Subject: Desk lamp with a jointed arm

Hello,

We sell study and office furniture and want a mains task lamp on a jointed arm to go with our desks. Our customers read, draw and repair small things. They take the lamp by its shade, move it, and expect it to stay where they let go, still pointing at the work. A push of 2 to 8 N at the shade should raise or lower it: with less it drifts at a touch, with more it takes two hands. The base must stay down meanwhile.

The lamp stands freely. The middle of the shade must reach 450 mm in front of the middle of the base. At 250 mm in front, the shade's rim must go anywhere from 200 to 500 mm above the desk. The arm should turn at least 100 degrees to each side without ever winding up its cord. The base may be 220 mm across, and the whole lamp may weigh 5 kg, which is our parcel limit. It must not fall over on a 6 degree slope, wherever the arm is.

It takes a standard 8 W LED bulb: E27 cap, 60 mm globe, 108 mm long. The bulb must not show below the shade. The supply is 230 V through a two-pin plug with no earth, so the lamp must be double insulated to EN 60598, and its cords must hold a pull of 60 N. It is for dry rooms, IP20. People should find the switch by feel, without reaching toward the light.

We would like a bright metal look. We expect to sell 20,000 a year and need a factory cost of about 25 euros, packed.

Please tell us what you would propose.

Kind regards

## Design

**What a hand at the shade asks for**

The hard part is a conflict. The joints must hold the head, the hand must overcome them with 2 to 8 N, and the base must not lift at full reach. The arm's weight therefore has to be carried by something other than friction.

**Reaching the work and keeping the aim**

1. *Two arms, 300 and 280 mm between pivots.* The lower arm leans forward to 56 degrees above the desk. With the upper arm and neck level, the shade's middle is 167 + 280 + 32 + 94 = 573 mm from the post. The post stands 44 mm behind the base's middle, which leaves 529 mm. For a rim at 200 and 500 mm, 250 mm in front, the wrist must be 265 and 532 mm from the shoulder; the lower arm then stands at 110 and 94 degrees and the upper at -16 and 47, within their travel of 56 to 133 and -61 to 77.

2. *Each arm is a parallelogram.* With single tubes, a 60 degree swing of an arm tilts the light by 60 degrees, and the user must aim it again. Here foot plates, bars and elbow plates form equal opposite links, so the elbow moves without turning, and the upper bars pass its attitude on to the head. The short links are 38 mm long. The bars are 10 x 10 x 0.8 mm steel tube, whose flat sides suit the pivots.

**Carrying the head without a heavy arm**

3. *Tension springs, a pair on each arm.* The head is estimated at 0.37 kg, so it loads the elbow with 0.37 x 9.81 x 0.28 = 1.0 N m.
   - Friction alone, with 0.6 N m in reserve, would need (1.0 + 1.0 + 0.6) / 0.28 = 9.3 N to raise the head, which is over the limit.
   - A counterweight on a 100 mm tail would weigh 1.0 kg and bring the lamp to about 5.5 kg.
   - The lower springs run from a pin 48 mm plumb above the shoulder to a stud 160 mm up the front bars. The upper ones run from 38 mm above the elbow to 125 mm along the bottom bar. Lowering an arm stretches its springs, which return the work on lifting.

4. *Light friction holds what the springs miss.* That is estimated at 0.22 N m at most. The nylon bushes in the bars are both bearings and friction washers. Three disc springs under the nut of each arm pivot press with 122 N: 4 pivots x 2 pads x 0.2 x 122 N x 4 mm = 0.78 N m, or 2.8 N at the wrist. With 93 N the arms would hold too, but where the springs help the hand, 1.4 N would move the head. The disc springs keep 0.6 mm of travel, so wear doesn't slacken the joint at once.

**Keeping the base on the desk**

5. *A cast iron weight under a steel shell.* The casting is about 2.9 kg and the whole base 3.4 kg. A steel slab would need its switch window, swivel well and cover bosses milled out; in iron they are cast, which the cost aim favours. The foot ring is 215 mm across. At 195 mm the shade's outer rim would bear only 44 N x 30 mm / 562 mm = 2.3 N at the swivel's stop, and the head takes 2.9 N to move. A deck of 8.5 mm and a wall of 6 mm keep the wide casting from gaining mass.

6. *The post stands 44 mm behind the middle.* At full forward reach the shade overhangs the foot's edge by 424 mm; a central post would make it 468. The price is less reserve to the side and rear.

7. *The swivel stops at 105 degrees each way.* A wide tab under the post meets a sector cast in the weight, so the cord can't wind up. A stop at 127 degrees would let the head swing further back, where the foot is short, and the shade's outer rim would bear 2.8 N instead of 3.2 N. The 9.92 mm post turns in a 10 mm brass bore, and two disc springs brake it with about 0.7 N m. The well has its own wall, which keeps the cords off the moving parts.

**Aiming the shade and hiding the bulb**

8. *Three head joints, each with its own clamp.* The neck is pinched with 600 N, by disc springs nested in threes: 2 x 0.2 x 600 N x 4 mm = 0.96 N m, against about 0.25 N m from the head. The yoke rolls on a collar, 134 degrees each way, and the shade tips between the yoke's legs. Pushed down at its middle, the shade turns the neck only at (0.96 - 0.25) / 0.094 = 7.6 N, and at the front of the rim, 72 mm further out, at (0.96 - 0.25) / 0.166 = 4.3 N. A level upper arm has moved by then. With 400 N the rim would bear only 2.3 N, and a push there would change the aim.

9. *A thin aluminium shade, 144 mm across.* Its weight hangs at the end of both arms. The bulb ends 161 mm below the cap's top and the rim lies at 169 mm, so the globe stays 8 mm inside.

**Mains in a metal lamp with no earth**

10. *A second insulation at each end.* A flame-retardant box encloses the wiring in the base, and an insulating bracket carries the lampholder. Between them the sheathed cord runs inside the rear and top bars. It enters and leaves them 48 mm from the pivots, clear of the pivot bushes, which fill the bar ends. Strain relief bushings grip the cords at base and cap. IP20 allows open vents in the cap.

11. *The rocker switch sits on the front of the base,* where the hand finds it on a heavy part.

**Making 20,000 a year**

- Base shell: drawn mild steel, pierced after drawing, polished, chromed.
- Weight: sand-cast iron with 2 degrees of draft; nut seat and threads machined; painted.
- Bush and post: turned and milled from brass and free-cutting steel.
- Foot, joint and anchor plates, stop washer: stamped steel with round corners. One joint plate serves all four places.
- Yoke: stamped and bent from S355 strip, chromed.
- Bars: sawn from one stock tube, drilled, two of them slotted for the cord, polished, chromed. A common jig keeps opposite links equal.
- Neck stem: sawn and drilled steel bar.
- Spools: cold headed. Anchor pin: cut from wire, its grooves and knurl rolled.
- Springs: coiled from 0.9 and 0.8 mm wire.
- Pivot bushes, saddles, buffer, arm stop, grommets, box, bracket: injection moulded. One bush design fills 20 places and saves loose washers between bars and plates.
- Collar: die-cast zinc, painted.
- Cap and dome: drawn aluminium, rolled together without screws.
- Foot ring: moulded rubber. Cover: stamped polycarbonate.
- Bought: switch, holder, bulb, corded plug, lamp cord, terminal strip, strain reliefs, disc springs, inserts, spring stud, lamp nipple, washers, screws, nuts and cable ties.

**Putting it together**

1. Weight into shell; bush through both; tighten the nut.
2. Post from above; shim ring, disc springs and stop washer from below.
3. Switch, wiring box, terminal strip and cords; then foot ring and cover.
4. Anchor plate into the post's slot; foot plates on its flats.
5. Grommets, arm stop and bushes into the bars; draw the lamp cord through them as the arms go on.
6. Rear bar, elbow plates, bottom bar, then the front bars, whose elbow screw passes through all of these but the rear bar. Top bar and spools, head plates, neck.
7. Collar, yoke and buffer on the neck. Roll dome to cap, wire the holder, push in its bracket, snap in the cord grip, press in the saddles, hang the shade in the yoke.
8. Fit the bulb, hook on the springs, set each pivot nut, test the insulation, tie up the cord.

**Against the brief**

- Reach 450 mm: met, 529 mm. Rim at 200 to 500 mm: met, by the angles in point 1.
- Keeps its aim: the linkage sees to it in the arms, and the neck bears 4.3 N at the front of the rim, over the 3.6 N a level arm needs at most. A push straight down on a steep arm may still turn the neck: at 47 degrees the arm takes up to 3.6 N / cos 47° = 5.3 N. The neck needs stronger disc springs, of about 710 N; to be tested. Aiming by hand is stiffer for it. Stays put: 0.78 N m against 0.22 N m by estimate; to be tested.
- Hand force 2 to 8 N: missed by 0.1 N on the lower arm, by estimate. A push square to the upper arm takes (0.78 - 0.22) / 0.28 = 2.0 N at least, (0.78 + 0.22) / 0.28 = 3.6 N at most, and about 2.9 N at full reach. The lower arm is longer and may move at (0.78 - 0.22) / 0.3 = 1.9 N. Straight down on a steep arm it takes more, and the neck may turn first. More friction would lift the base. The least is right on the limit, so both arms are to be tested. To mend the miss, the lower springs must balance their arm to 0.78 - 2 x 0.3 = 0.18 N m.
- Base stays down: not shown at the swivel's stop, where 3.2 N against 2.9 N is too close for estimates; to be tested. At full reach 2.9 N lowers the head. The base lifts at about 6 N straight ahead, 4.1 N square to the side and 3.7 N at the swivel's stop, pushed at the shade's middle. At that stop the lamp's centre of mass lies about 40 mm inside the foot's edge and the shade's outer rim 552 mm outside it, so the rim bears 44 N x 40 mm / 552 mm = 3.2 N. Pivots set too tight will lift the base, and so may a push straight down on a raised arm, which takes more. The casting must get heavier: each 0.2 kg adds 2 N x 105 mm / 552 mm = 0.4 N.
- Turning 100 degrees each way: met, 105.
- Base 220 mm: met, 215 mm over the ring and 218 mm over a cord bushing.
- Mass 5 kg: about 4.5 kg by estimate, without packing; to be weighed. Packing and added iron must share the other 0.5 kg.
- 6 degree slope: about 25 degrees at the worst reach by estimate; to be tested.
- Bulb not below the shade: met, by 8 mm.
- Double insulation and IP20: provided for; to be tested to EN 60598.
- Cord pull 60 N: the strain reliefs are rated 100 N; to be tested on the cord bought.
- Switch found by feel: met, on the base. Bright metal: met, in chrome and polished aluminium.
- Cost 25 euros: not costed; parts, assembly and packing are to be priced before release. The cast weight, the shared bush and joint plate and the single tube section serve it.
- One more weak spot: with the lower arm far back, the head can come down on the base or desk before the arm reaches its stop. The arm stop needs a longer toe, which ends the upper arm's travel sooner; its length is to be worked out.

design.py (build123d, millimetres) builds the pieces and their assembly, and ends with product, the parts list, where each made piece names the folder of its shop programs. Its other words: bodies: what moves as one, the first standing still; joins: how the copies of a body hold; joints: a tree, each at 0 in the pose drawn; stops: copies that meet at the end of a range; loops: pins that close a linkage; springs: their two ends; cables: drawn only; order: each copy with the way it comes from, and how far; show: about six seconds of the product at work; slack: loose by nature, but captive; in_place: wound, tied or threaded where it sits; yearly: how many are made in a year; spec: the ratings, loads, sizes and flows of such a product. Part 1 of 2:

FILE: design.py
"""Balanced-arm desk lamp: weighted base, two sprung parallelograms, dome shade in a yoke."""
from collections import namedtuple
from itertools import count
from math import asin, atan, cos, degrees, radians, sin

from build123d import *

# Base; its origin is on the desk under its middle
BASE_R, BASE_H, BASE_ROUND = 104, 42, 8
SHELL_T = 0.8
RIM_Z = 7  # shell and weight stand on the ring at this height
RING_R, RING_H = 107.5, 11
RING_FOOT_R, RING_LIP_R, RING_LIP_T, COVER_R, COVER_T = 100.5, 95, 1.8, 99, 1.5  # the cover squeezes the lip
BUSH_X, SWITCH_X = -44, 56
SWITCH_L, SWITCH_W, SWITCH_T, SWITCH_SCREWS = 64, 27, 4, 44
ROCKER_L, ROCKER_W, ROCKER_TILT = 30, 15, 8
SWITCH_BODY = (18, 33, 18)
INLET_ANGLES, INLET_Z = (134, 148), 19  # the two cord bushings
INLET_D, INLET_FLATS = 11.1, 10  # hole for a strain relief bushing, which the flats keep from twisting
WEIGHT_R, WEIGHT_IN_R, DECK_T, DRAFT = 102, 96, 8.5, 2
WELL_R, WELL_T = 26, 5  # the swivel has a well of its own, whose wall keeps the cords off it
STOP_R, STOP_ANGLE = 18, 32  # the swivel's stop is a sector in the well, this wide to each side
SEAT_D, SEAT_DEEP = 29, 1.5  # spot face of the bush nut
BOSS_R, BOSS_D, BOSS_ANGLES = 78, 14, (75, 225, 315)  # cover screws
STRIP_AT, STRIP_SIZE, STRIP_RIB = (15, -8), (15, 16.5, 6.4), (10, 1, 3)  # terminal strip, and the two ribs that keep it from turning
BOX_X, BOX_SIZE, BOX_H, BOX_T, BOX_DRAFT, BOX_SLOT = 31, (76, 52), 26, 1.5, 3, (13, 14, 16)  # wiring box; cord slot: y, wide, deep
WINDOW, NOTCH_W = (24, 36), 44  # room for the switch and the bushings
DECK_TOP = BASE_H - SHELL_T
DECK_Z = DECK_TOP - DECK_T
SEAT_Z = DECK_Z + SEAT_DEEP
BOSS_Z = RIM_Z - COVER_T
COVER_Z = BOSS_Z - COVER_T
SWITCH_HOLES = [(SWITCH_X, side * SWITCH_SCREWS / 2) for side in (-1, 1)]
BOSSES = [(BOSS_R * cos(radians(a)), BOSS_R * sin(radians(a))) for a in BOSS_ANGLES]

# Swivel; heights are above the desk
FLANGE_D, FLANGE_T = 26, 3.5
BUSH_THREAD, BUSH_PITCH, BUSH_CHAMFER, BUSH_BORE = 16, 1.5, 1.2, 10
BUSH_FLATS, BUSH_END = 14, 16.2  # two flats key the bush in the shell
POST_D, POST_TOP, MAIN_Z, POST_BOLT = 15, 93, 87, 14
SWIVEL_PLAY, TAIL_FLATS = 0.08, 8  # the flats of the post's tail drive the stop washer
TAIL_TAP, TAIL_DRILL = 10, 13  # depths for the M4 screw that keeps it on
FLAT_Z, SLOT_Z, SLOT_W = 65.5, 61, 2.6  # the lower screw draws the slot shut on the anchor plate
STOP_D, STOP_T, STOP_TAB_R, STOP_TAB_ANGLE = 22, 2, 22, 42  # stop washer
SHIM_T, BRAKE_H = 1, 1.2  # two nested disc springs, squeezed by 0.45, brake the swivel with 500 N and 0.7 N m
BUSH_HOLE = (BUSH_THREAD + 0.3, BUSH_FLATS + 0.3)
POST_SEAT = BASE_H + FLANGE_T
TAIL_Z = BUSH_END - SHIM_T - BRAKE_H
POST_END = TAIL_Z - STOP_T + 0.2

# Arms
BAR, BAR_END = 10, 6
BAR_WALL, BAR_CORNER = 0.8, 1
LOWER, UPPER, LINK, LINK_TILT = 300, 280, 38, 2  # between pivots
LOWER_STUD, UPPER_STUD = 160, 125
ANCHOR = 48
CORD_HOLE_AT = 48
CORD_D = 4  # sheathed flat cord H03VVH2-F 2 x 0.75, 5.8 x 3.6, drawn round
CORD_SLOT, CORD_BORE, GROMMET_LIP = (16, 7.8, 3), (13, 6.4, 2.3), 0.8  # long, wide, corner; the cord slants through
SLEEVE_D, SLEEVE_TIGHT, PAD_D, PAD_T = 6, 0.1, 11, 1.5  # pivot bush: the sleeve in the bar, the pad that rubs on the plate
ARM_STOP_T, ARM_STOP_REACH = 2.5, 12.3  # keeps the upper springs off the front bars
PIVOT_D = 4.2  # M4 pivots
PLATE_T, PLATE_W, FOOT_W, NOTCH_R = 1.5, 15, 13, 2.5
ANCHOR_T, ANCHOR_R, STAY_TOP, STAY_FOOT = 2.5, 6, (11, 46), 2
STAY_WINDOW, STAY_WINDOW_R = ((7, 10), (12, 45), (7, 45)), 1.5
PIN_D, PIN_L, PIN_NECK, PIN_GROOVE, PIN_TIGHT = 5, 17, 4, 1.5, 0.03
SPOOL_D, SPOOL_L, SPOOL_FLANGE, SPOOL_FLANGE_T = 6, 9, 15, 1.1
NYLON_T, WASHER_T, PENNY_T = 1, 0.8, 1.2
UPPER_COIL, LOWER_COIL = 8.5, 7
UPPER_WIRE, LOWER_WIRE, LOWER_SPRING_Y = 0.9, 0.8, 5.1
PLATE_IN = BAR / 2 + PAD_T  # faces across the arm, from its middle plane
PLATE_OUT = PLATE_IN + PLATE_T
FRONT_IN = PLATE_OUT + PAD_T
FRONT_OUT = FRONT_IN + BAR

# Friction. Each pivot has three disc springs in series; its self-locking nut or screw is run up until they are flat, and backed off
Pack = namedtuple("Pack", "name thick cone back_off")
ARM_PACK = Pack("Arm disc springs", 0.3, 0.25, 0.155)  # 80 degrees: 122 N; four pivots hold an arm with 0.78 N m, 2.8 N at the shade
HEAD_PACK = Pack("Head disc springs", 0.4, 0.2, 0.18)  # a quarter turn: 200 N; roll and tip hold 0.45 N m or more
NECK_PACK = Pack("Neck disc springs", 1.2, 0.2, 0.18)  # nested in threes, a quarter turn: 600 N; the neck holds 0.96 N m
SERIES = 3

# Head
STEM_H, STEM_TAIL, STEM_L = 8, 6, 25
COLLAR_R, COLLAR_T, SOCKET_L, SOCKET_WALL = 11.3, 2, 4, 2
LUG_R, LUG_ANGLE = 15.5, 20  # roll stop on the collar
SPIGOT_D, SPIGOT_PROUD = 8, 0.8  # the yoke turns on it
BUFFER_D, BUFFER_BORE, BUFFER_H, BUFFER_FLOOR = 15, 10, 9, 3.4  # presses on the yoke, and stops the shade
YOKE_T, YOKE_W, YOKE_TIP, YOKE_BEND, YOKE_L = 1.5, 22, 13, 20, 66
TAB_W, TAB_L, TAB_BEND = 12, 3.5, 1.2  # roll stop on the yoke
SHADE_T = 0.8
CAP_R, CAP_L, CAP_ROUND, CAP_PIVOT = 29, 86, 10, 57
STEP_R, STEP_END, STEP_ROUND, WAIST = 34, 97, 2.5, (32, 100)
DOME_MID, DOME_R, DOME_L, BEAD_R = (58, 124), 72, 169, 2
DOME_HOLE, CAP_END = 61.5, 96.5  # the lap of cap and dome
NIPPLE_D, NIPPLE_L, NIPPLE_FLATS, NIPPLE_HEAD = 10, 12, 14, 3  # M10 x 1 hexagon nipple for an E27 holder
VENT_D, VENT_R, VENTS = 4, 15, 8  # in the cap's top
BRACKET_T, BRACKET_LEG, BRACKET_W, BRACKET_L, BRACKET_R = 3, 4, 24, 41, 28.1
PILLAR_D, PEG_D = 5, 3.6  # two pillars set the bracket's depth, and their pegs stand in two vents
BRASS_D, BRASS_L = 5, 4  # M4 heat-set inserts
HOLDER_DROP = 23  # from the cap's top
YOKE_IN = CAP_R + NYLON_T
YOKE_AT = STEM_L + COLLAR_T + NYLON_T

# Pose, in degrees
BASE_TURN, LOWER_ANGLE, UPPER_ANGLE, NECK_ANGLE, SHADE_ANGLE = 4, 94.7, 21, 28, 9

ON_FLOOR = (Align.CENTER, Align.CENTER, Align.MIN)
HANGING = (Align.CENTER, Align.CENTER, Align.MAX)


def polar(start, length, angle):
    return start[0] + length * cos(radians(angle)), start[1] + length * sin(radians(angle))


# Pivots in the plane of the arm, as (x, z)
MAIN = (BUSH_X, MAIN_Z)
POST_HOLE = (BUSH_X, MAIN_Z - POST_BOLT)
FOOT_REAR = polar(MAIN, LINK, 150 + LINK_TILT)
FOOT_ANCHOR = (BUSH_X, MAIN_Z + ANCHOR)
FRONT_STUD = polar(MAIN, LOWER_STUD, LOWER_ANGLE)
ELBOW = polar(MAIN, LOWER, LOWER_ANGLE)
ELBOW_REAR = polar(ELBOW, LINK, 150 + LINK_TILT)
ELBOW_TOP = polar(ELBOW, LINK, 90 + LINK_TILT)
BOTTOM_STUD = polar(ELBOW, UPPER_STUD, UPPER_ANGLE)
WRIST = polar(ELBOW, UPPER, UPPER_ANGLE)
WRIST_TOP = polar(WRIST, LINK, 90 + LINK_TILT)
NECK = polar(WRIST, LINK, 30 + LINK_TILT)
SHADE_PIVOT = polar(NECK, YOKE_AT + YOKE_L, NECK_ANGLE)


def xyz(point, y=0):
    return Vector(point[0], y, point[1])


# Spring pins, and each spring's length over its hooks
UPPER_ENDS = [(xyz(ELBOW_TOP, s * (PLATE_OUT + SPOOL_L / 2)), xyz(BOTTOM_STUD, s * (PLATE_IN + SPOOL_L / 2))) for s in (-1, 1)]
LOWER_ENDS = [(xyz(FOOT_ANCHOR, s * LOWER_SPRING_Y), xyz(FRONT_STUD, s * LOWER_SPRING_Y)) for s in (-1, 1)]
UPPER_FITTED = (UPPER_ENDS[0][1] - UPPER_ENDS[0][0]).length + SPOOL_D + UPPER_WIRE
LOWER_FITTED = (LOWER_ENDS[0][1] - LOWER_ENDS[0][0]).length + PIN_NECK + LOWER_WIRE


# ---- Base

def radial(angle, r, z):
    """A plane on the base's wall, facing outward, with its x level."""
    return Plane((*polar((0, 0), r, angle), z), x_dir=polar((0, 0), 1, angle + 90), z_dir=polar((0, 0), 1, angle))


def flatted(d, flats):
    """A circle with two flats, which face y."""
    with BuildSketch() as outline:
        Circle(d / 2)
        Rectangle(d, flats, mode=Mode.INTERSECT)
    return outline.sketch


def sector(r, half_angle, way=0):
    with BuildSketch() as outline:
        Circle(r)
        Polygon((0, 0), *[polar((0, 0), 2 * r, way + side * half_angle) for side in (-1, 1)], align=None, mode=Mode.INTERSECT)
    return outline.sketch


def make_base_shell():
    with BuildPart() as shell:
        with Locations((0, 0, RIM_Z)):
            Cylinder(BASE_R, BASE_H - RIM_Z, align=ON_FLOOR)
        fillet(shell.faces().sort_by(Axis.Z)[-1].edges(), BASE_ROUND)
        offset(amount=-SHELL_T, openings=shell.faces().sort_by(Axis.Z)[0])
        with BuildSketch(Plane.XY.offset(BASE_H)):
            with Locations((BUSH_X, 0)):
                add(flatted(*BUSH_HOLE))
            with Locations(*SWITCH_HOLES):
                Circle(2)
            with Locations((SWITCH_X, 0)):
                RectangleRounded(SWITCH_BODY[0] + 1, SWITCH_BODY[1] + 1, 1)
        extrude(amount=-SHELL_T, mode=Mode.SUBTRACT)
        for angle in INLET_ANGLES:
            with BuildSketch(radial(angle, BASE_R, INLET_Z)):
                add(flatted(INLET_D, INLET_FLATS))
            extrude(amount=3, both=True, mode=Mode.SUBTRACT)
    return shell.part


def well(r):
    """Round the front of the swivel, and open toward the rear."""
    with BuildSketch() as outline, Locations((BUSH_X - BASE_R / 2, 0)):
        SlotCenterToCenter(BASE_R, 2 * r)
    return outline.sketch


def weight_casting():
    """An upturned dish with the swivel's well and three bosses, parted under its deck."""
    with BuildPart() as casting:
        for z in (RIM_Z, DECK_TOP):
            with BuildSketch(Plane.XY.offset(DECK_Z)):
                Circle(WEIGHT_R)
            extrude(amount=z - DECK_Z, taper=DRAFT)
        fillet(casting.faces().sort_by(Axis.Z)[-1].edges(), BASE_ROUND)
        with BuildSketch(Plane.XY.offset(RIM_Z)) as dish:
            Circle(WEIGHT_IN_R)
            add(well(WELL_R + WELL_T), mode=Mode.SUBTRACT)
            fillet(dish.vertices().filter_by_position(Axis.X, -BASE_R, BUSH_X - 1), 5)
        with BuildSketch(Plane.XY.offset(RIM_Z)) as room:
            add(well(WELL_R))
            Circle(WEIGHT_IN_R, mode=Mode.INTERSECT)
            with Locations((BUSH_X, 0)):
                add(sector(2 * WELL_R, STOP_ANGLE), mode=Mode.SUBTRACT)
                Circle(STOP_R)
            tips = [polar((BUSH_X, 0), STOP_R, side * STOP_ANGLE) for side in (-1, 1)]
            fillet([room.vertices().sort_by_distance(tip)[0] for tip in tips], 1.5)
            for xs, r in ((-1, 4), (0, 5)):
                fillet(room.vertices().group_by(Axis.X)[xs], r)
        extrude(amount=DECK_Z - RIM_Z, taper=DRAFT, mode=Mode.SUBTRACT)
        with Locations(*[(x, y, DECK_Z) for x, y in BOSSES]):
            Cone(BOSS_D / 2, BOSS_D / 2 + (DECK_Z - BOSS_Z) * sin(radians(DRAFT)), DECK_Z - BOSS_Z, align=HANGING)
        fillet(casting.edges().filter_by_position(Axis.Z, DECK_Z - 0.1, DECK_Z + 0.1).filter_by(lambda e: e.length < 6 * WEIGHT_R), 3)
        with BuildSketch(radial(sum(INLET_ANGLES) / 2, WEIGHT_R + 1, RIM_Z)) as notch:
            Trapezoid(NOTCH_W, DECK_Z - RIM_Z - 3, 85, align=(Align.CENTER, Align.MIN))
            fillet(notch.vertices().group_by(Axis.Y)[-1], 4)
        extrude(amount=WEIGHT_IN_R - WEIGHT_R - 6, mode=Mode.SUBTRACT)
        with BuildSketch(Plane.XY.offset(DECK_Z)), Locations((SWITCH_X, 0)):
            RectangleRounded(*WINDOW, 3)
        extrude(amount=DECK_T, taper=-DRAFT, mode=Mode.SUBTRACT)
    return casting.part


def make_weight():
    with BuildPart() as weight:
        add(weight_casting())
        with Locations((BUSH_X, 0, SEAT_Z)):
            Cylinder(SEAT_D / 2, SEAT_DEEP, align=HANGING, mode=Mode.SUBTRACT)
        with Locations((BUSH_X, 0, DECK_TOP)):
            Hole(BUSH_THREAD / 2 + 0.25, DECK_T)
        with Locations(*[(x, y, DECK_TOP) for x, y in SWITCH_HOLES]):
            Hole(1.5, DECK_T)  # M3
        with Locations((*STRIP_AT, DECK_TOP)):
            Hole(1.25, DECK_T)  # M2.5
        with Locations(*[(x, y, BOSS_Z) for x, y in BOSSES]):
            Cylinder(1.5, 8, align=ON_FLOOR, mode=Mode.SUBTRACT)  # M3
            Cylinder(1.25, 10, align=ON_FLOOR, mode=Mode.SUBTRACT)
    return weight.part


def make_foot_ring():
    with BuildPart() as ring:
        with BuildSketch(Plane.XZ) as section:
            Polygon((RING_FOOT_R, 0), (RING_R, 0), (RING_R, RING_H), (BASE_R, RING_H), (BASE_R, RIM_Z), (RING_LIP_R, RIM_Z),
                    (RING_LIP_R, RIM_Z - RING_LIP_T), (RING_FOOT_R, RIM_Z - RING_LIP_T), align=None)
            fillet(section.vertices().group_by(Axis.X)[-1], 2)
        revolve(axis=Axis.Z)
    return ring.part


def make_bottom_cover():
    with BuildPart() as cover:
        with BuildSketch():
            Circle(COVER_R)
            with Locations(*BOSSES):
                Circle(1.9, mode=Mode.SUBTRACT)
        extrude(amount=COVER_T)
    return cover.part


def box_form(inset):
    with BuildPart() as form:
        with BuildSketch(Plane.XY.offset(-inset)):
            RectangleRounded(BOX_SIZE[0] - 2 * inset, BOX_SIZE[1] - 2 * inset, 6 - inset)
        extrude(amount=inset - BOX_H, taper=-BOX_DRAFT)
        fillet(form.faces().sort_by(Axis.Z)[-1].edges(), 2.3 - inset)
    return form.part


def make_wiring_box():  # the second insulation between the cores and the metal
    with BuildPart() as box:
        add(box_form(0))
        add(box_form(BOX_T), mode=Mode.SUBTRACT)
        with Locations((STRIP_AT[0] - BOX_X, STRIP_AT[1], -BOX_T)), GridLocations(0, STRIP_SIZE[0] + STRIP_RIB[1] + 0.6, 1, 2):
            Box(*STRIP_RIB, align=HANGING)
        with BuildSketch():
            with Locations((SWITCH_X - BOX_X, 0)):
                RectangleRounded(SWITCH_BODY[0] + 1.5, SWITCH_BODY[1] + 1.5, 1)
            with Locations((STRIP_AT[0] - BOX_X, STRIP_AT[1])):
                Circle(1.9)
        extrude(amount=-BOX_T, mode=Mode.SUBTRACT)
        with BuildSketch(Plane.YZ) as slot, Locations((BOX_SLOT[0], -BOX_H)):
            Trapezoid(*BOX_SLOT[1:], 90 - BOX_DRAFT, align=(Align.CENTER, Align.MIN))
            fillet(slot.vertices().group_by(Axis.Y)[-1], 2)
        extrude(amount=-BOX_SIZE[0], mode=Mode.SUBTRACT)
    return box.part


def make_swivel_bush():
    with BuildPart() as bush:
        with BuildSketch(Plane.XZ) as section:
            Polygon((BUSH_BORE / 2, BUSH_END), (BUSH_THREAD / 2 - BUSH_CHAMFER, BUSH_END), (BUSH_THREAD / 2, BUSH_END + BUSH_CHAMFER),
                    (BUSH_THREAD / 2, BASE_H), (FLANGE_D / 2, BASE_H), (FLANGE_D / 2, POST_SEAT), (BUSH_BORE / 2, POST_SEAT), align=None)
            fillet(section.vertices().group_by(Axis.Y)[-1].sort_by(Axis.X)[-1], 1.5)
        revolve(axis=Axis.Z)
        with BuildSketch(Plane.XY.offset(BUSH_END)), GridLocations(0, BUSH_FLATS + 2, 1, 2):
            Rectangle(BUSH_THREAD, 2)
        extrude(amount=BASE_H - BUSH_END, mode=Mode.SUBTRACT)
    return bush.part


def make_post():
    journal = (BUSH_BORE - SWIVEL_PLAY) / 2
    with BuildPart() as post:
        with BuildSketch(Plane.XZ) as section:
            Polygon((0, POST_END), (journal, POST_END), (journal, POST_SEAT), (POST_D / 2, POST_SEAT), (POST_D / 2, POST_TOP), (0, POST_TOP), align=None)
            chamfer(section.vertices().group_by(Axis.Y)[0].sort_by(Axis.X)[-1], 0.4)
        revolve(axis=Axis.Z)
        for flats, low, high in ((2 * PLATE_IN, FLAT_Z, POST_TOP), (TAIL_FLATS, POST_END, TAIL_Z)):
            with BuildSketch(Plane.XY.offset(low)), GridLocations(0, flats + 2, 1, 2):
                Rectangle(POST_D, 2)
            extrude(amount=high - low, mode=Mode.SUBTRACT)
        with Locations((0, 0, SLOT_Z)):
            Box(POST_D, SLOT_W, POST_TOP - SLOT_Z, align=ON_FLOOR, mode=Mode.SUBTRACT)
        with Locations(Plane.XZ), Locations((0, MAIN_Z), (0, MAIN_Z - POST_BOLT)):
            Hole(PIVOT_D / 2)
        with Locations((0, 0, POST_END)):
            Cylinder(2, TAIL_TAP, align=ON_FLOOR, mode=Mode.SUBTRACT)  # M4
            Cylinder(1.65, TAIL_DRILL, align=ON_FLOOR, mode=Mode.SUBTRACT)
    return post.part


def make_stop_washer():  # keeps the post in and bears its brake; the tab meets the stop in the weight
    with BuildPart() as washer:
        with BuildSketch() as outline:
            Circle(STOP_D / 2)
            add(sector(STOP_TAB_R, STOP_TAB_ANGLE, 180))
            fillet(outline.vertices().filter_by_position(Axis.X, -STOP_TAB_R, 0), 1)
            add(flatted(BUSH_BORE + 0.1, TAIL_FLATS + 0.15), mode=Mode.SUBTRACT)
        extrude(amount=STOP_T)
    return washer.part


# ---- Arms

def make_foot_plate():
    rear = polar((0, 0), LINK, 150 + LINK_TILT)
    with BuildPart() as plate:
        with BuildSketch() as outline:
            with PolarLocations(LINK / 2, 1, 150 + LINK_TILT):
                SlotCenterToCenter(LINK, FOOT_W)
            with PolarLocations(POST_BOLT / 2, 1, -90):
                SlotCenterToCenter(POST_BOLT, FOOT_W)
            fillet(outline.vertices().sort_by_distance((-FOOT_W / 2, -FOOT_W / 4))[0], FOOT_W)
            with Locations((0, 0), (0, -POST_BOLT), rear):
                Circle(PIVOT_D / 2, mode=Mode.SUBTRACT)
        extrude(amount=PLATE_T)
    return plate.part


def make_anchor_plate():
    with BuildSketch() as window:
        Polygon(*STAY_WINDOW, align=None)
        offset(amount=STAY_WINDOW_R)
    with BuildPart() as plate:
        with BuildSketch():
            Polygon((0, -POST_BOLT), (STAY_FOOT, -POST_BOLT), STAY_TOP, (0, ANCHOR), align=None)
            offset(amount=ANCHOR_R)
            add(window, mode=Mode.SUBTRACT)
            with Locations((0, 0), (0, -POST_BOLT)):
                Circle(PIVOT_D / 2, mode=Mode.SUBTRACT)
            with Locations((0, ANCHOR)):
                Circle((PIN_D - PIN_TIGHT) / 2, mode=Mode.SUBTRACT)
        extrude(amount=ANCHOR_T)
    return plate.part


def make_anchor_pin():  # knurled in the middle and drawn plain
    with BuildPart() as pin:
        Cylinder(PIN_D / 2, PIN_L)
        chamfer(pin.edges().filter_by(GeomType.CIRCLE), 0.4)
        with BuildSketch(Plane.XZ):
            with Locations((PIN_D / 2, LOWER_SPRING_Y), (PIN_D / 2, -LOWER_SPRING_Y)):
                Rectangle(PIN_D - PIN_NECK, PIN_GROOVE)
        revolve(axis=Axis.Z, mode=Mode.SUBTRACT)
    return pin.part

def make_joint_plate():
    """A V with its point at the origin and its three holes equally far apart."""
    with BuildPart() as plate:
        with BuildSketch() as outline:
            with PolarLocations(LINK / 2, 2, -30, 120):
                SlotCenterToCenter(LINK, PLATE_W)
            fillet(outline.vertices().sort_by_distance((PLATE_W, 0))[0], NOTCH_R)
            with Locations((0, 0), polar((0, 0), LINK, -30), polar((0, 0), LINK, 30)):
                Circle(PIVOT_D / 2, mode=Mode.SUBTRACT)
        extrude(amount=PLATE_T)
    return plate.part


def cord_holes(length, turn):
    """On the wall that lies this far round the bar from its +z wall, facing outward."""
    return [Pos(x, 0) * Rot(turn, 0, 0) * Pos(0, 0, BAR / 2) for x in (CORD_HOLE_AT, length - CORD_HOLE_AT)]


REAR_HOLES = cord_holes(LOWER, 180)  # in the far wall, which the stops don't stress
TOP_HOLES = cord_holes(UPPER, -90)

def bar(length, through, one_wall=(), cord=()):
    """Square tube along x, from the first pivot; holes, as (x, diameter), along z."""
    with BuildPart() as tube:
        with BuildSketch(Plane.YZ.offset(-BAR_END)):
            RectangleRounded(BAR, BAR, BAR_CORNER)
            RectangleRounded(BAR - 2 * BAR_WALL, BAR - 2 * BAR_WALL, BAR_CORNER - BAR_WALL, mode=Mode.SUBTRACT)
        extrude(amount=length + 2 * BAR_END)
        for holes, align in ((through, Align.CENTER), (one_wall, HANGING)):
            for x, d in holes:
                with Locations((x, 0)):
                    Cylinder(d / 2, BAR, align=align, mode=Mode.SUBTRACT)
        for place in cord:
            with BuildSketch(Plane(place)):
                RectangleRounded(*CORD_SLOT)
            extrude(amount=-2 * BAR_WALL, mode=Mode.SUBTRACT)
    return tube.part


def sleeve_holes(*places):
    return [(x, SLEEVE_D) for x in places]


FRONT_BAR_CUTS = dict(length=LOWER, through=[(0, PIVOT_D), (LOWER, PIVOT_D)], one_wall=[*sleeve_holes(0, LOWER), (LOWER_STUD, PIVOT_D)])
REAR_BAR_CUTS = dict(length=LOWER, through=sleeve_holes(0, LOWER), cord=REAR_HOLES)
BOTTOM_BAR_CUTS = dict(length=UPPER, through=sleeve_holes(0, UPPER_STUD, UPPER))
TOP_BAR_CUTS = dict(length=UPPER, through=sleeve_holes(0, UPPER), cord=TOP_HOLES)


def make_front_bar():
    return bar(**FRONT_BAR_CUTS)


def make_rear_bar():
    return bar(**REAR_BAR_CUTS)


def make_bottom_bar():
    return bar(**BOTTOM_BAR_CUTS)


def make_top_bar():
    return bar(**TOP_BAR_CUTS)


def make_pivot_bush():  # pushed into a bar up to its pad, it is bearing and friction washer in one
    r = (SLEEVE_D + SLEEVE_TIGHT) / 2
    with BuildPart() as bush:
        with BuildSketch(Plane.XZ) as section:
            Polygon((0, PAD_T), (0, 0.1 - BAR / 2), (r - 0.15, 0.1 - BAR / 2), (r, -3), (r, 0), (PAD_D / 2, 0), (PAD_D / 2, PAD_T), align=None)
            chamfer(section.vertices().sort_by_distance((PAD_D / 2, PAD_T))[0], 0.3)
        revolve(axis=Axis.Z)
        Hole(PIVOT_D / 2)
    return bush.part


def make_arm_stop():  # a plug in the top bar's nose, pinned by the pivot bushes; its toe meets the bottom bar
    size = BAR - 2 * BAR_WALL - 0.2
    with BuildPart() as stop:
        with BuildSketch():
            Circle(size / 2)
            Rectangle(BAR_END + 1, size, align=(Align.MIN, Align.CENTER))
        extrude(amount=size / 2, both=True, taper=1)
        with BuildSketch(), Locations((BAR_END, BAR / 2)):
            RectangleRounded(ARM_STOP_T, BAR / 2 + ARM_STOP_REACH, 0.8, align=(Align.MIN, Align.MAX))
        extrude(amount=BAR / 2, both=True, taper=1)
        Hole(SLEEVE_D / 2 + 0.1)
    return stop.part


def make_grommet():  # lines the cord's slot; a hook at each end lies under the tube's wall
    long, wide, corner = CORD_SLOT
    with BuildPart() as grommet:
        for z, high, more_long, more_wide in ((0, GROMMET_LIP, 2.4, 1.6), (-BAR_WALL, BAR_WALL, 0, 0), (-BAR_WALL - GROMMET_LIP, GROMMET_LIP, 1.6, 0)):
            with BuildSketch(Plane.XY.offset(z)):
                RectangleRounded(long + more_long, wide + more_wide, corner)
            extrude(amount=high)
        with BuildSketch():
            RectangleRounded(*CORD_BORE)
        extrude(amount=BAR, both=True, mode=Mode.SUBTRACT)
        fillet(grommet.faces().sort_by(Axis.Z)[-1].inner_wires().edges(), 0.6)
    return grommet.part


def make_spool():
    with BuildPart() as spool:
        Cylinder(SPOOL_D / 2, SPOOL_L, align=ON_FLOOR)
        with Locations((0, 0, SPOOL_L)):
            Cylinder(SPOOL_FLANGE / 2, SPOOL_FLANGE_T, align=ON_FLOOR)
        fillet(spool.edges().filter_by(GeomType.CIRCLE).filter_by_position(Axis.Z, SPOOL_L - 0.1, 20), 0.4)
        Hole(PIVOT_D / 2)
    return spool.part


def sleeve(outer, bore, length):
    with BuildPart() as ring:
        with BuildSketch():
            Circle(outer / 2)
            Circle(bore / 2, mode=Mode.SUBTRACT)
        extrude(amount=length)
    return ring.part


def tension_spring(coil, wire, length):
    """The coils as a plain tube, open at each end where the hook goes over its pin"""
    with BuildPart() as spring:
        add(sleeve(coil, coil - 2 * wire, length))
        with Locations(Plane.XZ), Locations((0, (coil - wire) / 2 - 0.5), (0, length - (coil - wire) / 2 + 0.5)):
            Hole(coil / 2 - wire + 0.1)
    return spring.part


def make_upper_spring():
    return tension_spring(UPPER_COIL, UPPER_WIRE, UPPER_FITTED)


def make_lower_spring():
    return tension_spring(LOWER_COIL, LOWER_WIRE, LOWER_FITTED)


# ---- Head

def make_neck_stem():
    with BuildPart() as stem:
        with BuildSketch(Plane.YZ.offset(-STEM_TAIL)):
            Rectangle(STEM_H, BAR)
        extrude(amount=STEM_TAIL + STEM_L)
        Hole(SLEEVE_D / 2)
        with Locations(Plane.YZ.offset(STEM_L)):
            Hole(2, 8)  # M4
            Hole(1.65, 11)
    return stem.part


def make_collar():
    """Keyed on the stem; the yoke's washer lies on z = 0, and its tab meets the lug."""
    with BuildPart() as collar:
        with BuildSketch():
            add(sector(LUG_R, LUG_ANGLE, -90))
            Circle(COLLAR_R)
        extrude(amount=-COLLAR_T)
        with BuildSketch(Plane.XY.offset(-COLLAR_T)):
            RectangleRounded(BAR + 2 * SOCKET_WALL, STEM_H + 2 * SOCKET_WALL, SOCKET_WALL)
        extrude(amount=-SOCKET_L, taper=1.5)
        fillet(collar.faces().filter_by(Plane.XY).sort_by(Axis.Z)[1].inner_wires().edges(), 0.8)
        with BuildSketch(Plane.XY.offset(-COLLAR_T)):
            Rectangle(BAR + 0.2, STEM_H + 0.2)
        extrude(amount=-SOCKET_L, taper=-3, mode=Mode.SUBTRACT)
        Cylinder(SPIGOT_D / 2 - 0.15, NYLON_T + YOKE_T + SPIGOT_PROUD, align=ON_FLOOR)
        Hole(PIVOT_D / 2)
    return collar.part


def make_buffer():  # the roll's inner friction washer, as a cup round the screw; the cap's wall meets its rim
    r, bore, recess = BUFFER_D / 2, BUFFER_BORE / 2, SPIGOT_PROUD + 0.6
    with BuildPart() as buffer:
        with BuildSketch(Plane.XZ) as section:
            Polygon((0, recess), (SPIGOT_D / 2, recess), (SPIGOT_D / 2, 0), (r, 0), (r - 0.2, BUFFER_H), (bore + 0.15, BUFFER_H), (bore, BUFFER_FLOOR), (0, BUFFER_FLOOR), align=None)
            fillet(section.vertices().group_by(Axis.Y)[-1], 0.8)
            fillet([section.vertices().sort_by_distance(corner)[0] for corner in ((bore, BUFFER_FLOOR), (SPIGOT_D / 2, recess))], 0.4)
        revolve(axis=Axis.Z)
        Hole(PIVOT_D / 2 + 0.1)
    return buffer.part


def make_yoke():
    """The outside of its back lies on z = 0; the legs rise along z."""
    straight = YOKE_BEND + YOKE_T
    with BuildPart() as yoke:
        with BuildSketch(Plane.XZ) as band:
            with Locations((0, YOKE_L)):
                RectangleRounded(2 * (YOKE_IN + YOKE_T), 2 * YOKE_L, straight)
                RectangleRounded(2 * YOKE_IN, 2 * (YOKE_L - YOKE_T), YOKE_BEND, mode=Mode.SUBTRACT)
        extrude(amount=YOKE_W / 2, both=True)
        with BuildSketch(Plane.YZ):
            Polygon((-YOKE_W / 2, 0), (YOKE_W / 2, 0), (YOKE_W / 2, straight), (YOKE_TIP / 2, YOKE_L), (-YOKE_TIP / 2, YOKE_L), (-YOKE_W / 2, straight), align=None)
            with Locations((0, YOKE_L)):
                Circle(YOKE_TIP / 2)
                Circle(PIVOT_D / 2, mode=Mode.SUBTRACT)
        extrude(amount=2 * YOKE_IN, both=True, mode=Mode.INTERSECT)
        with BuildSketch(Plane.YZ) as tab:  # roll stop
            edge, top = YOKE_W / 2, YOKE_W / 2 + TAB_BEND
            Polygon((edge - 1, 0), (top, 0), (top, -TAB_L), (top + YOKE_T, -TAB_L), (top + YOKE_T, YOKE_T), (edge - 1, YOKE_T), align=None)
            fillet(tab.vertices().sort_by_distance((top, 0))[0], TAB_BEND)
            fillet(tab.vertices().sort_by_distance((top + YOKE_T, YOKE_T))[0], TAB_BEND + YOKE_T)
        extrude(amount=TAB_W / 2, both=True)
        Cylinder(SPIGOT_D / 2, 2 * YOKE_T, mode=Mode.SUBTRACT)
    return yoke.part


def cap_form(inset, length=CAP_END):
    """The cap as a solid, drawn in by inset; its top lies on z = 0 and its skirt fits in the dome's neck."""
    wall, skirt, step = CAP_R - inset, STEP_R - SHADE_T - inset, -CAP_L - SHADE_T - inset
    with BuildPart() as form:
        with BuildSketch(Plane.XZ) as section:
            Polygon((0, -inset), (0, -length), (skirt, -length), (skirt, step), (wall, step), (wall, -inset), align=None)
            for corner, r in (((wall, 0), CAP_ROUND - inset), ((skirt, step), STEP_ROUND - SHADE_T - inset), ((wall, step), 2 * SHADE_T + inset)):
                fillet(section.vertices().sort_by_distance(corner)[0], r)
        revolve(axis=Axis.Z)
    return form.part


def make_shade_cap():
    with BuildPart() as cap:
        add(cap_form(0))
        add(cap_form(SHADE_T), mode=Mode.SUBTRACT)
        with BuildSketch():
            add(flatted(INLET_D, INLET_FLATS))
        extrude(amount=-SHADE_T, mode=Mode.SUBTRACT)
        with PolarLocations(VENT_R, VENTS):
            Hole(VENT_D / 2, 2 * SHADE_T)
        with Locations(Plane.XZ), Locations((0, -CAP_PIVOT)):
            Hole(SLEEVE_D / 2)
    return cap.part


def make_saddle():  # the friction washer between the round cap and the flat yoke; its spigot sticks in the cap
    with BuildPart() as saddle:
        with Locations((0, 0, NYLON_T)):
            Cylinder(YOKE_TIP / 2, 2 * NYLON_T, align=HANGING)
        chamfer(saddle.faces().sort_by(Axis.Z)[-1].edges(), 0.3)
        with Locations((0, 0, -CAP_R)):
            Cylinder(CAP_R, 2 * YOKE_TIP, rotation=(90, 0, 0), mode=Mode.SUBTRACT)
        Cylinder((SLEEVE_D + SLEEVE_TIGHT) / 2, SHADE_T, align=HANGING)
        Hole(PIVOT_D / 2 + 0.1)
    return saddle.part


def bracket_form(side, top):
    """The bracket as a solid, drawn in by side and top; it is widest at the tips of its legs."""
    with BuildPart() as form:
        with BuildSketch(Plane.XY.offset(-BRACKET_L)):
            Circle(BRACKET_R - side)
        extrude(amount=BRACKET_L + BRACKET_T - top, taper=0.5)
        fillet(form.faces().sort_by(Axis.Z)[-1].edges(), 5 - top)
        with BuildSketch(Plane.XY.offset(-BRACKET_L)):
            Rectangle(BRACKET_W, 3 * BRACKET_R)
        extrude(amount=BRACKET_L + BRACKET_T, taper=1, mode=Mode.INTERSECT)
    return form.part


def make_holder_bracket():  # the second insulation between the holder and the shade
    """A U in the cap: the holder hangs under its back at z = 0, and its legs take the shade screws."""
    with BuildPart() as bracket:
        add(bracket_form(0, 0))
        add(bracket_form(BRACKET_LEG, BRACKET_T), mode=Mode.SUBTRACT)
        with BuildSketch(Plane.XY.offset(BRACKET_T)):  # a socket keeps the nipple's head from turning
            RegularPolygon(NIPPLE_FLATS / 2 + 2.1, 6, major_radius=False)
            RegularPolygon(NIPPLE_FLATS / 2 + 0.1, 6, major_radius=False, mode=Mode.SUBTRACT)
        extrude(amount=NIPPLE_HEAD)
        with Locations((0, 0, BRACKET_T)), GridLocations(0, 2 * VENT_R, 1, 2):
            Cone(PILLAR_D / 2 + 0.3, PILLAR_D / 2, HOLDER_DROP - BRACKET_T - SHADE_T - 0.3, align=ON_FLOOR)
            Cylinder(PEG_D / 2, HOLDER_DROP - BRACKET_T, align=ON_FLOOR)
        back = bracket.faces().filter_by(Plane.XY).filter_by_position(Axis.Z, BRACKET_T - 0.1, BRACKET_T + 0.1).sort_by(SortBy.AREA)[-1]
        fillet(back.inner_wires().edges(), 0.5)
        Hole(NIPPLE_D / 2 + 0.2)
        with Locations(Plane.XZ), Locations((0, HOLDER_DROP - CAP_PIVOT)):
            Hole(BRASS_D / 2)
    return bracket.part


def dome_form(inset, length, waisted=False):
    """The dome as a solid, drawn in by inset, with a straight skirt down to length; the waist is rolled in under the cap."""
    top, skirt = (STEP_R, -CAP_L), (DOME_R, 2 * BEAD_R - DOME_L)
    root = [(WAIST[0], -WAIST[1]), (STEP_R, -STEP_END)] if waisted else [(STEP_R, -WAIST[1] - 1)]
    with BuildPart() as form:
        with BuildSketch(Plane.XZ) as section:
            with BuildLine():
                Polyline(*root, top, (0, -CAP_L), (0, -2 * DOME_L), (DOME_R, -2 * DOME_L), skirt)
                ThreePointArc(skirt, (DOME_MID[0], -DOME_MID[1]), root[0])
            make_face()
            for corner, r in ((top, STEP_ROUND), (skirt, 10), *[(point, 2 * SHADE_T) for point in root]):
                fillet(section.vertices().sort_by_distance(corner)[0], r)
        revolve(axis=Axis.Z)
        if inset:
            offset(amount=-inset)
        split(bisect_by=Plane.XY.offset(-length))
    return form.part


def open_dome(length, waisted=False):
    with BuildPart() as dome:
        add(dome_form(0, length, waisted))
        add(dome_form(SHADE_T, length, waisted), mode=Mode.SUBTRACT)
        Hole(DOME_HOLE / 2, CAP_L + 2 * SHADE_T)
    return dome.part


def make_shade_dome():
    with BuildPart() as dome:
        add(open_dome(DOME_L - BEAD_R, waisted=True))
        with BuildSketch(Plane.XZ), Locations((DOME_R - BEAD_R, BEAD_R - DOME_L)):  # rim, rolled inward
            Circle(BEAD_R)
            Circle(BEAD_R - SHADE_T, mode=Mode.SUBTRACT)
            Rectangle(BEAD_R, BEAD_R, align=Align.MIN, mode=Mode.SUBTRACT)
        revolve(axis=Axis.Z)
    return dome.part


# ---- Bought parts

def pan_screw(d, length):  # ISO 7045
    head, high = {2.5: (5, 2.1), 3: (5.6, 2.4), 4: (8, 3.1)}[d]
    with BuildPart() as screw:
        Cylinder(head / 2, high, align=ON_FLOOR)
        fillet(screw.faces().sort_by(Axis.Z)[-1].edges(), high / 2)
        with Locations((0, 0, high)), PolarLocations(0, 2, 0, 180):
            Box(d, d / 5, high, mode=Mode.SUBTRACT)
        Cylinder(d / 2, length, align=HANGING)
    return screw.part


def make_yoke_screw():  # ISO 7380 M4 x 16; a hexagon key reaches it behind the cap
    with BuildPart() as screw:
        Cylinder(3.8, 2.2, align=ON_FLOOR)
        fillet(screw.faces().sort_by(Axis.Z)[-1].edges(), 1.8)
        with BuildSketch(Plane.XY.offset(2.2)):
            RegularPolygon(1.25, 6, major_radius=False)
        extrude(amount=-1.5, mode=Mode.SUBTRACT)
        Cylinder(2, 16, align=HANGING)
    return screw.part


def hex_nut(d, flats, high):
    with BuildPart() as nut:
        with BuildSketch():
            RegularPolygon(flats / 2, 6, major_radius=False)
            Circle(d / 2, mode=Mode.SUBTRACT)
        extrude(amount=high)
    return nut.part


def disc_springs(outer, bore, thick, cone, series=1):  # DIN 2093, unloaded, so drawn into what they press
    with BuildPart() as pack:
        with BuildSketch(Plane.XZ):
            for k in range(series):
                z = k * (thick + cone - 0.01)
                low, high = (bore / 2, outer / 2) if k % 2 else (outer / 2, bore / 2)
                corners = [(low, z), (low, z + thick), (high, z + cone + thick), (high, z + cone)]
                Polygon(*corners[::-1 if k % 2 else 1], align=None)
        revolve(axis=Axis.Z)
    return pack.part


def pivot_pack(pack):
    return disc_springs(8, PIVOT_D, pack.thick, pack.cone, SERIES)


def fitted(pack):
    return SERIES * pack.thick + pack.back_off if pack else 0


def make_lock_nut():  # ISO 10511 M4
    with BuildPart() as nut:
        add(hex_nut(4, 7, 3.2))
        add(sleeve(6.4, 4, 5))
    return nut.part


def make_threaded_insert():  # M4; its knurl is left out
    with BuildPart() as insert:
        Cylinder(BRASS_D / 2, BRASS_L, align=HANGING)
        Hole(2)
    return insert.part


def make_spring_stud():  # ISO 2338 4 x 35; the outer walls of the front bars keep it in
    with BuildPart() as pin:
        Cylinder(2, 35, align=ON_FLOOR)
        chamfer(pin.edges().filter_by(GeomType.CIRCLE), 0.4)
    return pin.part


def make_switch_housing():
    with BuildPart() as housing:
        with BuildSketch():
            RectangleRounded(SWITCH_W, SWITCH_L, 2.5)
        extrude(amount=SWITCH_T)
        fillet(housing.faces().sort_by(Axis.Z)[-1].edges(), 1)
        Box(*SWITCH_BODY, align=HANGING)
        with Locations((0, 0, -4)):
            Box(ROCKER_W + 0.4, ROCKER_L + 0.4, 10, align=ON_FLOOR, mode=Mode.SUBTRACT)
        with Locations((0, 0, SWITCH_T)), GridLocations(0, SWITCH_SCREWS, 1, 2):
            CounterBoreHole(1.7, 3.1, 2.5)
        with Locations((0, 0, -SWITCH_BODY[2])), GridLocations(0, 16, 1, 2):
            Box(6.3, 0.8, 8, align=HANGING)  # terminals
        with Locations(Plane.YZ), Locations((0, 2)):
            Cylinder(1.05, ROCKER_W + 2.4, mode=Mode.SUBTRACT)
    return housing.part


def make_switch_rocker():
    with BuildPart() as rocker:
        with BuildSketch(Plane.YZ):
            Circle(ROCKER_L / 2)
            Polygon((0, 3.5), (-ROCKER_L / 2, 4.5), (-ROCKER_L / 2, -3), (ROCKER_L / 2, -3), (ROCKER_L / 2, 4.5), align=None, mode=Mode.INTERSECT)
        extrude(amount=ROCKER_W / 2, both=True)
        with Locations(Plane.YZ):
            Cylinder(1, ROCKER_W + 2.2)
    return rocker.part


def make_terminal_strip():  # its brass tubes and screws are left out
    with BuildPart() as strip:
        Box(*STRIP_SIZE, align=ON_FLOOR)
        with GridLocations(8, 8.4, 2, 2):
            Cylinder(3.05, 13, align=ON_FLOOR)
        with Locations((0, 0, 13)), GridLocations(8, 8.4, 2, 2):
            Hole(2.25, 1.5)
        Hole(1.35)
        with Locations(Plane.XZ), Locations((-4, 3.4), (4, 3.4)):
            Hole(1.4)
    return strip.part


def make_cord_bushing():  # closed round the cord and pushed in from outside; its two halves are drawn as one
    r = INLET_D / 2
    with BuildPart() as bushing:
        with BuildSketch(Plane.XZ):
            Polygon((0, 0), (0, -9), (r - 0.9, -9), (r + 0.5, -1.2), (r - 0.1, -1.2), (r - 0.1, 0), align=None)
        revolve(axis=Axis.Z)
        Box(2 * INLET_D, INLET_FLATS - 0.2, 2 * INLET_D, mode=Mode.INTERSECT)
        with BuildSketch():
            add(flatted(14.1, 12.4))
        extrude(amount=6)
        fillet(bushing.faces().sort_by(Axis.Z)[-1].edges(), 0.8)
        Hole(CORD_D / 2)
    return bushing.part


def make_lamp_tube():
    with BuildPart() as tube:
        add(hex_nut(7.5, NIPPLE_FLATS, NIPPLE_HEAD))
        with Locations((0, 0, -NIPPLE_L)):
            add(sleeve(NIPPLE_D, 7.5, NIPPLE_L))
    return tube.part


def make_holder_body():  # E27, M10 x 1 entry
    with BuildPart() as body:
        with BuildSketch(Plane.XZ):
            with BuildLine():
                Polyline((22, 16), (22, 28), (20, 28), (20, 60), (17, 60), (17, 52), (13.85, 52), (13.85, 28.5), (0, 28.5), (0, 26), (3.75, 26), (3.75, 10), (5, 10), (5, 0), (8, 0), (8, 7))
                RadiusArc((8, 7), (22, 16), -20)
            make_face()
        revolve(axis=Axis.Z)
        with Locations((7, 0, 4)):
            Cylinder(1.5, 6, rotation=(0, 90, 0), mode=Mode.SUBTRACT)
    return body.part


def make_set_screw():  # ISO 4026 M3 x 4, in the holder's collar; it locks the holder on the nipple
    with BuildPart() as screw:
        Cylinder(1.5, 4, align=HANGING)
        with BuildSketch():
            RegularPolygon(0.75, 6, major_radius=False)
        extrude(amount=-2, mode=Mode.SUBTRACT)
    return screw.part


def make_holder_contacts():
    with BuildPart() as contacts:
        with Locations((0, 0, 32.5)):
            add(sleeve(27.7, 26.7, 19.5))
        with Locations((0, 0, 28.5)):
            Cylinder(3.5, 1.5, align=ON_FLOOR)
    return contacts.part


def make_bulb():  # A60 with an E27 cap; one solid, with its thread at the holder's bore
    with BuildPart() as bulb:
        with BuildSketch(Plane.XZ):
            Polygon((0, 0), (4, 0), (10.5, 4), (13.35, 6), (13.35, 23), (14.5, 23), (16, 38), (25.4, 62), (0, 62), align=None)
            with Locations((0, 78)):
                Circle(30)
            split(bisect_by=Plane.YZ)
        revolve(axis=Axis.Z)
    return bulb.part


def make_plug():  # face and pins of CEE 7/16; the face's pointed ends are drawn round
    with BuildPart() as plug:
        for z, size in ((0, (35.3, 13.7)), (4, (35.3, 13.7)), (16, (25, 13.7)), (32, (14, 10))):
            with BuildSketch(Plane.XY.offset(z)):
                RectangleRounded(*size, 0.48 * size[1])
        loft(ruled=True)
        with Locations((0, 0, 32)):
            Cone(4.5, 3.5, 10, align=ON_FLOOR)
        with GridLocations(18.6, 0, 2, 1):
            Cylinder(2, 19, align=HANGING)
        fillet(plug.edges().group_by(Axis.Z)[0], 1.4)
    return plug.part


def make_cord_tie():  # without its head
    """Round the rear bar, which runs along x, and the hank that lies on its near side."""
    with BuildPart() as tie:
        with BuildSketch(Plane.YZ), Locations((1, CORD_D)):
            RectangleRounded(BAR + 4, BAR + 2 * CORD_D + 2, 2)
            RectangleRounded(BAR + 2, BAR + 2 * CORD_D, 1, mode=Mode.SUBTRACT)
        extrude(amount=3.8, both=True)
    return tie.part


# ---- Places

def at(point, angle=0, out=0):
    """In the plane of the arm: x along angle, z toward the viewer, out from the middle plane."""
    return Pos(xyz(point, -out)) * Rot(0, -angle, 0) * Rot(90, 0, 0)


def far(point, out, angle=0):
    return at(point, angle, -out) * Rot(180, 0, 0)


def both(point, out, angle=0):
    return [at(point, angle, out), far(point, out, angle)]


def between(a, b, length):
    """A spring of this length, centred between two pins, with its hooks across them."""
    way = (b - a).normalized()
    return Plane((a + b) / 2 - way * length / 2, x_dir=Vector(0, 1, 0).cross(way), z_dir=way).location


def bushed(place, xs, turns=(0, 180)):
    """The places of the pivot bushes on a bar."""
    return [place * Pos(x, 0) * Rot(turn, 0, 0) * Pos(0, 0, BAR / 2) for x in xs for turn in turns]


BASE = Pos(BUSH_X, 0, 0) * Rot(0, 0, BASE_TURN) * Pos(-BUSH_X, 0, 0)
SWITCH = BASE * Pos(SWITCH_X, 0, BASE_H)
STRIP = BASE * Pos(*STRIP_AT, DECK_Z - BOX_T) * Rot(0, 0, 90) * Rot(180, 0, 0)
INLETS = [BASE * radial(angle, BASE_R, INLET_Z).location for angle in INLET_ANGLES]
FRONT_BARS = both(MAIN, FRONT_IN + BAR / 2, LOWER_ANGLE)

REAR_BAR, BOTTOM_BAR, TOP_BAR, STEM = at(FOOT_REAR, LOWER_ANGLE), at(ELBOW, UPPER_ANGLE), at(ELBOW_TOP, UPPER_ANGLE), at(NECK, NECK_ANGLE)
BUSHES = {"Front bar-1": bushed(FRONT_BARS[0], (0, LOWER), [180]), "Front bar-2": bushed(FRONT_BARS[1], (0, LOWER), [180]), "Rear bar-1": bushed(REAR_BAR, (0, LOWER)),
          "Bottom bar-1": bushed(BOTTOM_BAR, (0, UPPER, UPPER_STUD)), "Top bar-1": bushed(TOP_BAR, (0, UPPER)), "Neck stem-1": bushed(STEM, [0])}
GROMMETS = [REAR_BAR * hole for hole in REAR_HOLES] + [TOP_BAR * hole for hole in TOP_HOLES]
YOKE = STEM * Pos(YOKE_AT, 0, 0) * Rot(0, 90, 0)

SHADE = Pos(xyz(SHADE_PIVOT)) * Rot(0, -SHADE_ANGLE, 0) * Pos(0, 0, CAP_PIVOT)
BRACKET = SHADE * Pos(0, 0, -HOLDER_DROP)
HOLDER = BRACKET * Rot(180, 0, 0)
PLUG = Pos(-66, -28, 108) * Rot(0, -12, 0)
TIES = [REAR_BAR * Pos(x, 0) for x in (67, 102, 187)]

# Cross screws, with their heads toward the viewer: half the stack, the wide washers under the head, the disc springs under the nut
Cross = namedtuple("Cross", "at half wide pack length body")
SPOOLED = SPOOL_L + SPOOL_FLANGE_T
SCREWS = {"post": Cross(POST_HOLE, PLATE_OUT, 0, None, 25, "foot"),  # tight
          "foot rear": Cross(FOOT_REAR, PLATE_OUT, 0, ARM_PACK, 25, "foot"),
          "elbow rear": Cross(ELBOW_REAR, PLATE_OUT, 0, ARM_PACK, 25, "elbow"),
          "neck": Cross(NECK, PLATE_OUT, 0, NECK_PACK, 30, "wrist"),
          "wrist": Cross(WRIST, PLATE_OUT, 1, ARM_PACK, 25, "wrist"),
          "wrist top": Cross(WRIST_TOP, PLATE_OUT, 1, ARM_PACK, 25, "wrist"),
          "elbow top": Cross(ELBOW_TOP, PLATE_OUT + SPOOLED, 0, ARM_PACK, 45, "elbow"),
          "stud": Cross(BOTTOM_STUD, PLATE_IN + SPOOLED, 0, None, 40, "bottom bar"),  # just snug
          "main": Cross(MAIN, FRONT_OUT, 0, ARM_PACK, 50, "front bars"),
          "elbow": Cross(ELBOW, FRONT_OUT, 0, ARM_PACK, 50, "elbow")}  # turns with the front bars; listed with the elbow, as it is the pin of two hinges
ROWS = list(SCREWS.values())
HEADS = [(at(c.at, 0, c.half + c.wide * PENNY_T), c.length) for c in ROWS]

if __name__ == "__main__":
    washer, wide_washer, arm_pack, head_pack = sleeve(9, 4.3, WASHER_T), sleeve(16, 4.3, PENNY_T), pivot_pack(ARM_PACK), pivot_pack(HEAD_PACK)
    joint_plate, foot_plate, bush, spool, lock_nut = make_joint_plate(), make_foot_plate(), make_pivot_bush(), make_spool(), make_lock_nut()
    under_post = Pos(BUSH_X, 0, TAIL_Z - STOP_T) * Rot(180, 0, 0)
    head_pivots = [*both(SHADE_PIVOT, YOKE_IN + YOKE_T), YOKE * Pos(0, 0, YOKE_T + BUFFER_FLOOR)]
    on_pack = Pos(0, 0, WASHER_T + fitted(HEAD_PACK))
    assembly = Compound(children=[
        BASE * make_base_shell(),  # Base shell-1
        BASE * make_weight(),  # Weight-1
        BASE * make_foot_ring(),  # Foot ring-1
        BASE * Pos(0, 0, COVER_Z) * make_bottom_cover(),  # Bottom cover-1
        BASE * Pos(BUSH_X, 0, 0) * make_swivel_bush(),  # Swivel bush-1
        Pos(BUSH_X, 0, SEAT_Z) * Rot(180, 0, 0) * hex_nut(BUSH_THREAD, 24, 8),  # Bush nut-1
        SWITCH * make_switch_housing(),  # Switch housing-1
        SWITCH * Pos(0, 0, 2) * Rot(ROCKER_TILT, 0, 0) * make_switch_rocker(),  # Switch rocker-1
        *[BASE * Pos(x, y, BASE_H + SWITCH_T - 2.5) * pan_screw(3, 8) for x, y in SWITCH_HOLES],  # Base screw
        *[BASE * Pos(x, y, COVER_Z) * Rot(180, 0, 0) * pan_screw(3, 8) for x, y in BOSSES],  # Base screw
        BASE * Pos(BOX_X, 0, DECK_Z) * make_wiring_box(),  # Wiring box-1
        STRIP * make_terminal_strip(),  # Terminal strip-1
        STRIP * Pos(0, 0, STRIP_SIZE[2]) * pan_screw(2.5, 16),  # Strip screw-1
        *[place * make_cord_bushing() for place in INLETS],  # Cord bushing
        Pos(BUSH_X, 0, 0) * make_post(),  # Post-1
        Pos(BUSH_X, 0, BUSH_END - SHIM_T) * sleeve(16, 10, SHIM_T),  # Shim ring-1
        *[Pos(BUSH_X, 0, TAIL_Z + k * 0.5) * disc_springs(20, 10.2, 0.5, 0.65) for k in (0, 1)],  # Swivel disc spring
        Pos(BUSH_X, 0, TAIL_Z - STOP_T) * make_stop_washer(),  # Stop washer-1
        under_post * wide_washer,  # Wide washer-1
        under_post * Pos(0, 0, PENNY_T) * pan_screw(4, 10),  # Post screw, thread lock-1
        *[at(MAIN, 0, out) * foot_plate for out in (PLATE_IN, -PLATE_OUT)],  # Foot plate
        at(MAIN, 0, -ANCHOR_T / 2) * make_anchor_plate(),  # Anchor plate-1
        at(FOOT_ANCHOR) * make_anchor_pin(),  # Anchor pin-1
        *[place * make_front_bar() for place in FRONT_BARS],  # Front bar
        REAR_BAR * make_rear_bar(),  # Rear bar-1
        BOTTOM_BAR * make_bottom_bar(),  # Bottom bar-1
        TOP_BAR * make_top_bar(),  # Top bar-1
        TOP_BAR * Pos(UPPER, 0) * make_arm_stop(),  # Arm stop-1
        *[place * bush for places in BUSHES.values() for place in places],  # Pivot bush
        *[place * make_grommet() for place in GROMMETS],  # Grommet
        at(FRONT_STUD, 0, -17.5) * make_spring_stud(),  # Spring stud-1
        *[place * joint_plate for place in both(ELBOW_REAR, PLATE_IN, LINK_TILT) + both(NECK, PLATE_IN, 180 + LINK_TILT)],  # Joint plate
        *[at(c.at, 0, c.half) * wide_washer for c in ROWS if c.wide],  # Wide washer
        *[far(c.at, c.half) * arm_pack for c in ROWS if c.pack == ARM_PACK],  # Arm disc springs
        far(NECK, PLATE_OUT) * pivot_pack(NECK_PACK),  # Neck disc springs-1
        *[place * pan_screw(4, length) for place, length in HEADS if length == 25],  # Pivot screw
        *[place * pan_screw(4, length) for place, length in HEADS if length == 30],  # Neck screw
        *[place * pan_screw(4, length) for place, length in HEADS if length == 40],  # Stud screw
        *[place * pan_screw(4, length) for place, length in HEADS if length == 45],  # Elbow screw
        *[place * pan_screw(4, length) for place, length in HEADS if length == 50],  # Main screw
        *[far(c.at, c.half + fitted(c.pack)) * lock_nut for c in ROWS],  # Lock nut
        *[place * spool for place in both(ELBOW_TOP, PLATE_OUT) + both(BOTTOM_STUD, PLATE_IN)],  # Spool
        *[between(*ends, UPPER_FITTED) * make_upper_spring() for ends in UPPER_ENDS],  # Upper spring
        *[between(*ends, LOWER_FITTED) * make_lower_spring() for ends in LOWER_ENDS],  # Lower spring
        STEM * make_neck_stem(),  # Neck stem-1
        YOKE * Pos(0, 0, -NYLON_T) * make_collar(),  # Collar-1
        YOKE * Pos(0, 0, -NYLON_T) * sleeve(16, 8.4, NYLON_T),  # Roll washer-1
        YOKE * make_yoke(),  # Yoke-1
        YOKE * Pos(0, 0, YOKE_T) * make_buffer(),  # Buffer-1
        *[place * washer for place in head_pivots],  # Washer
        *[place * Pos(0, 0, WASHER_T) * head_pack for place in head_pivots],  # Head disc springs
        head_pivots[2] * on_pack * make_yoke_screw(),  # Yoke screw, thread lock-1
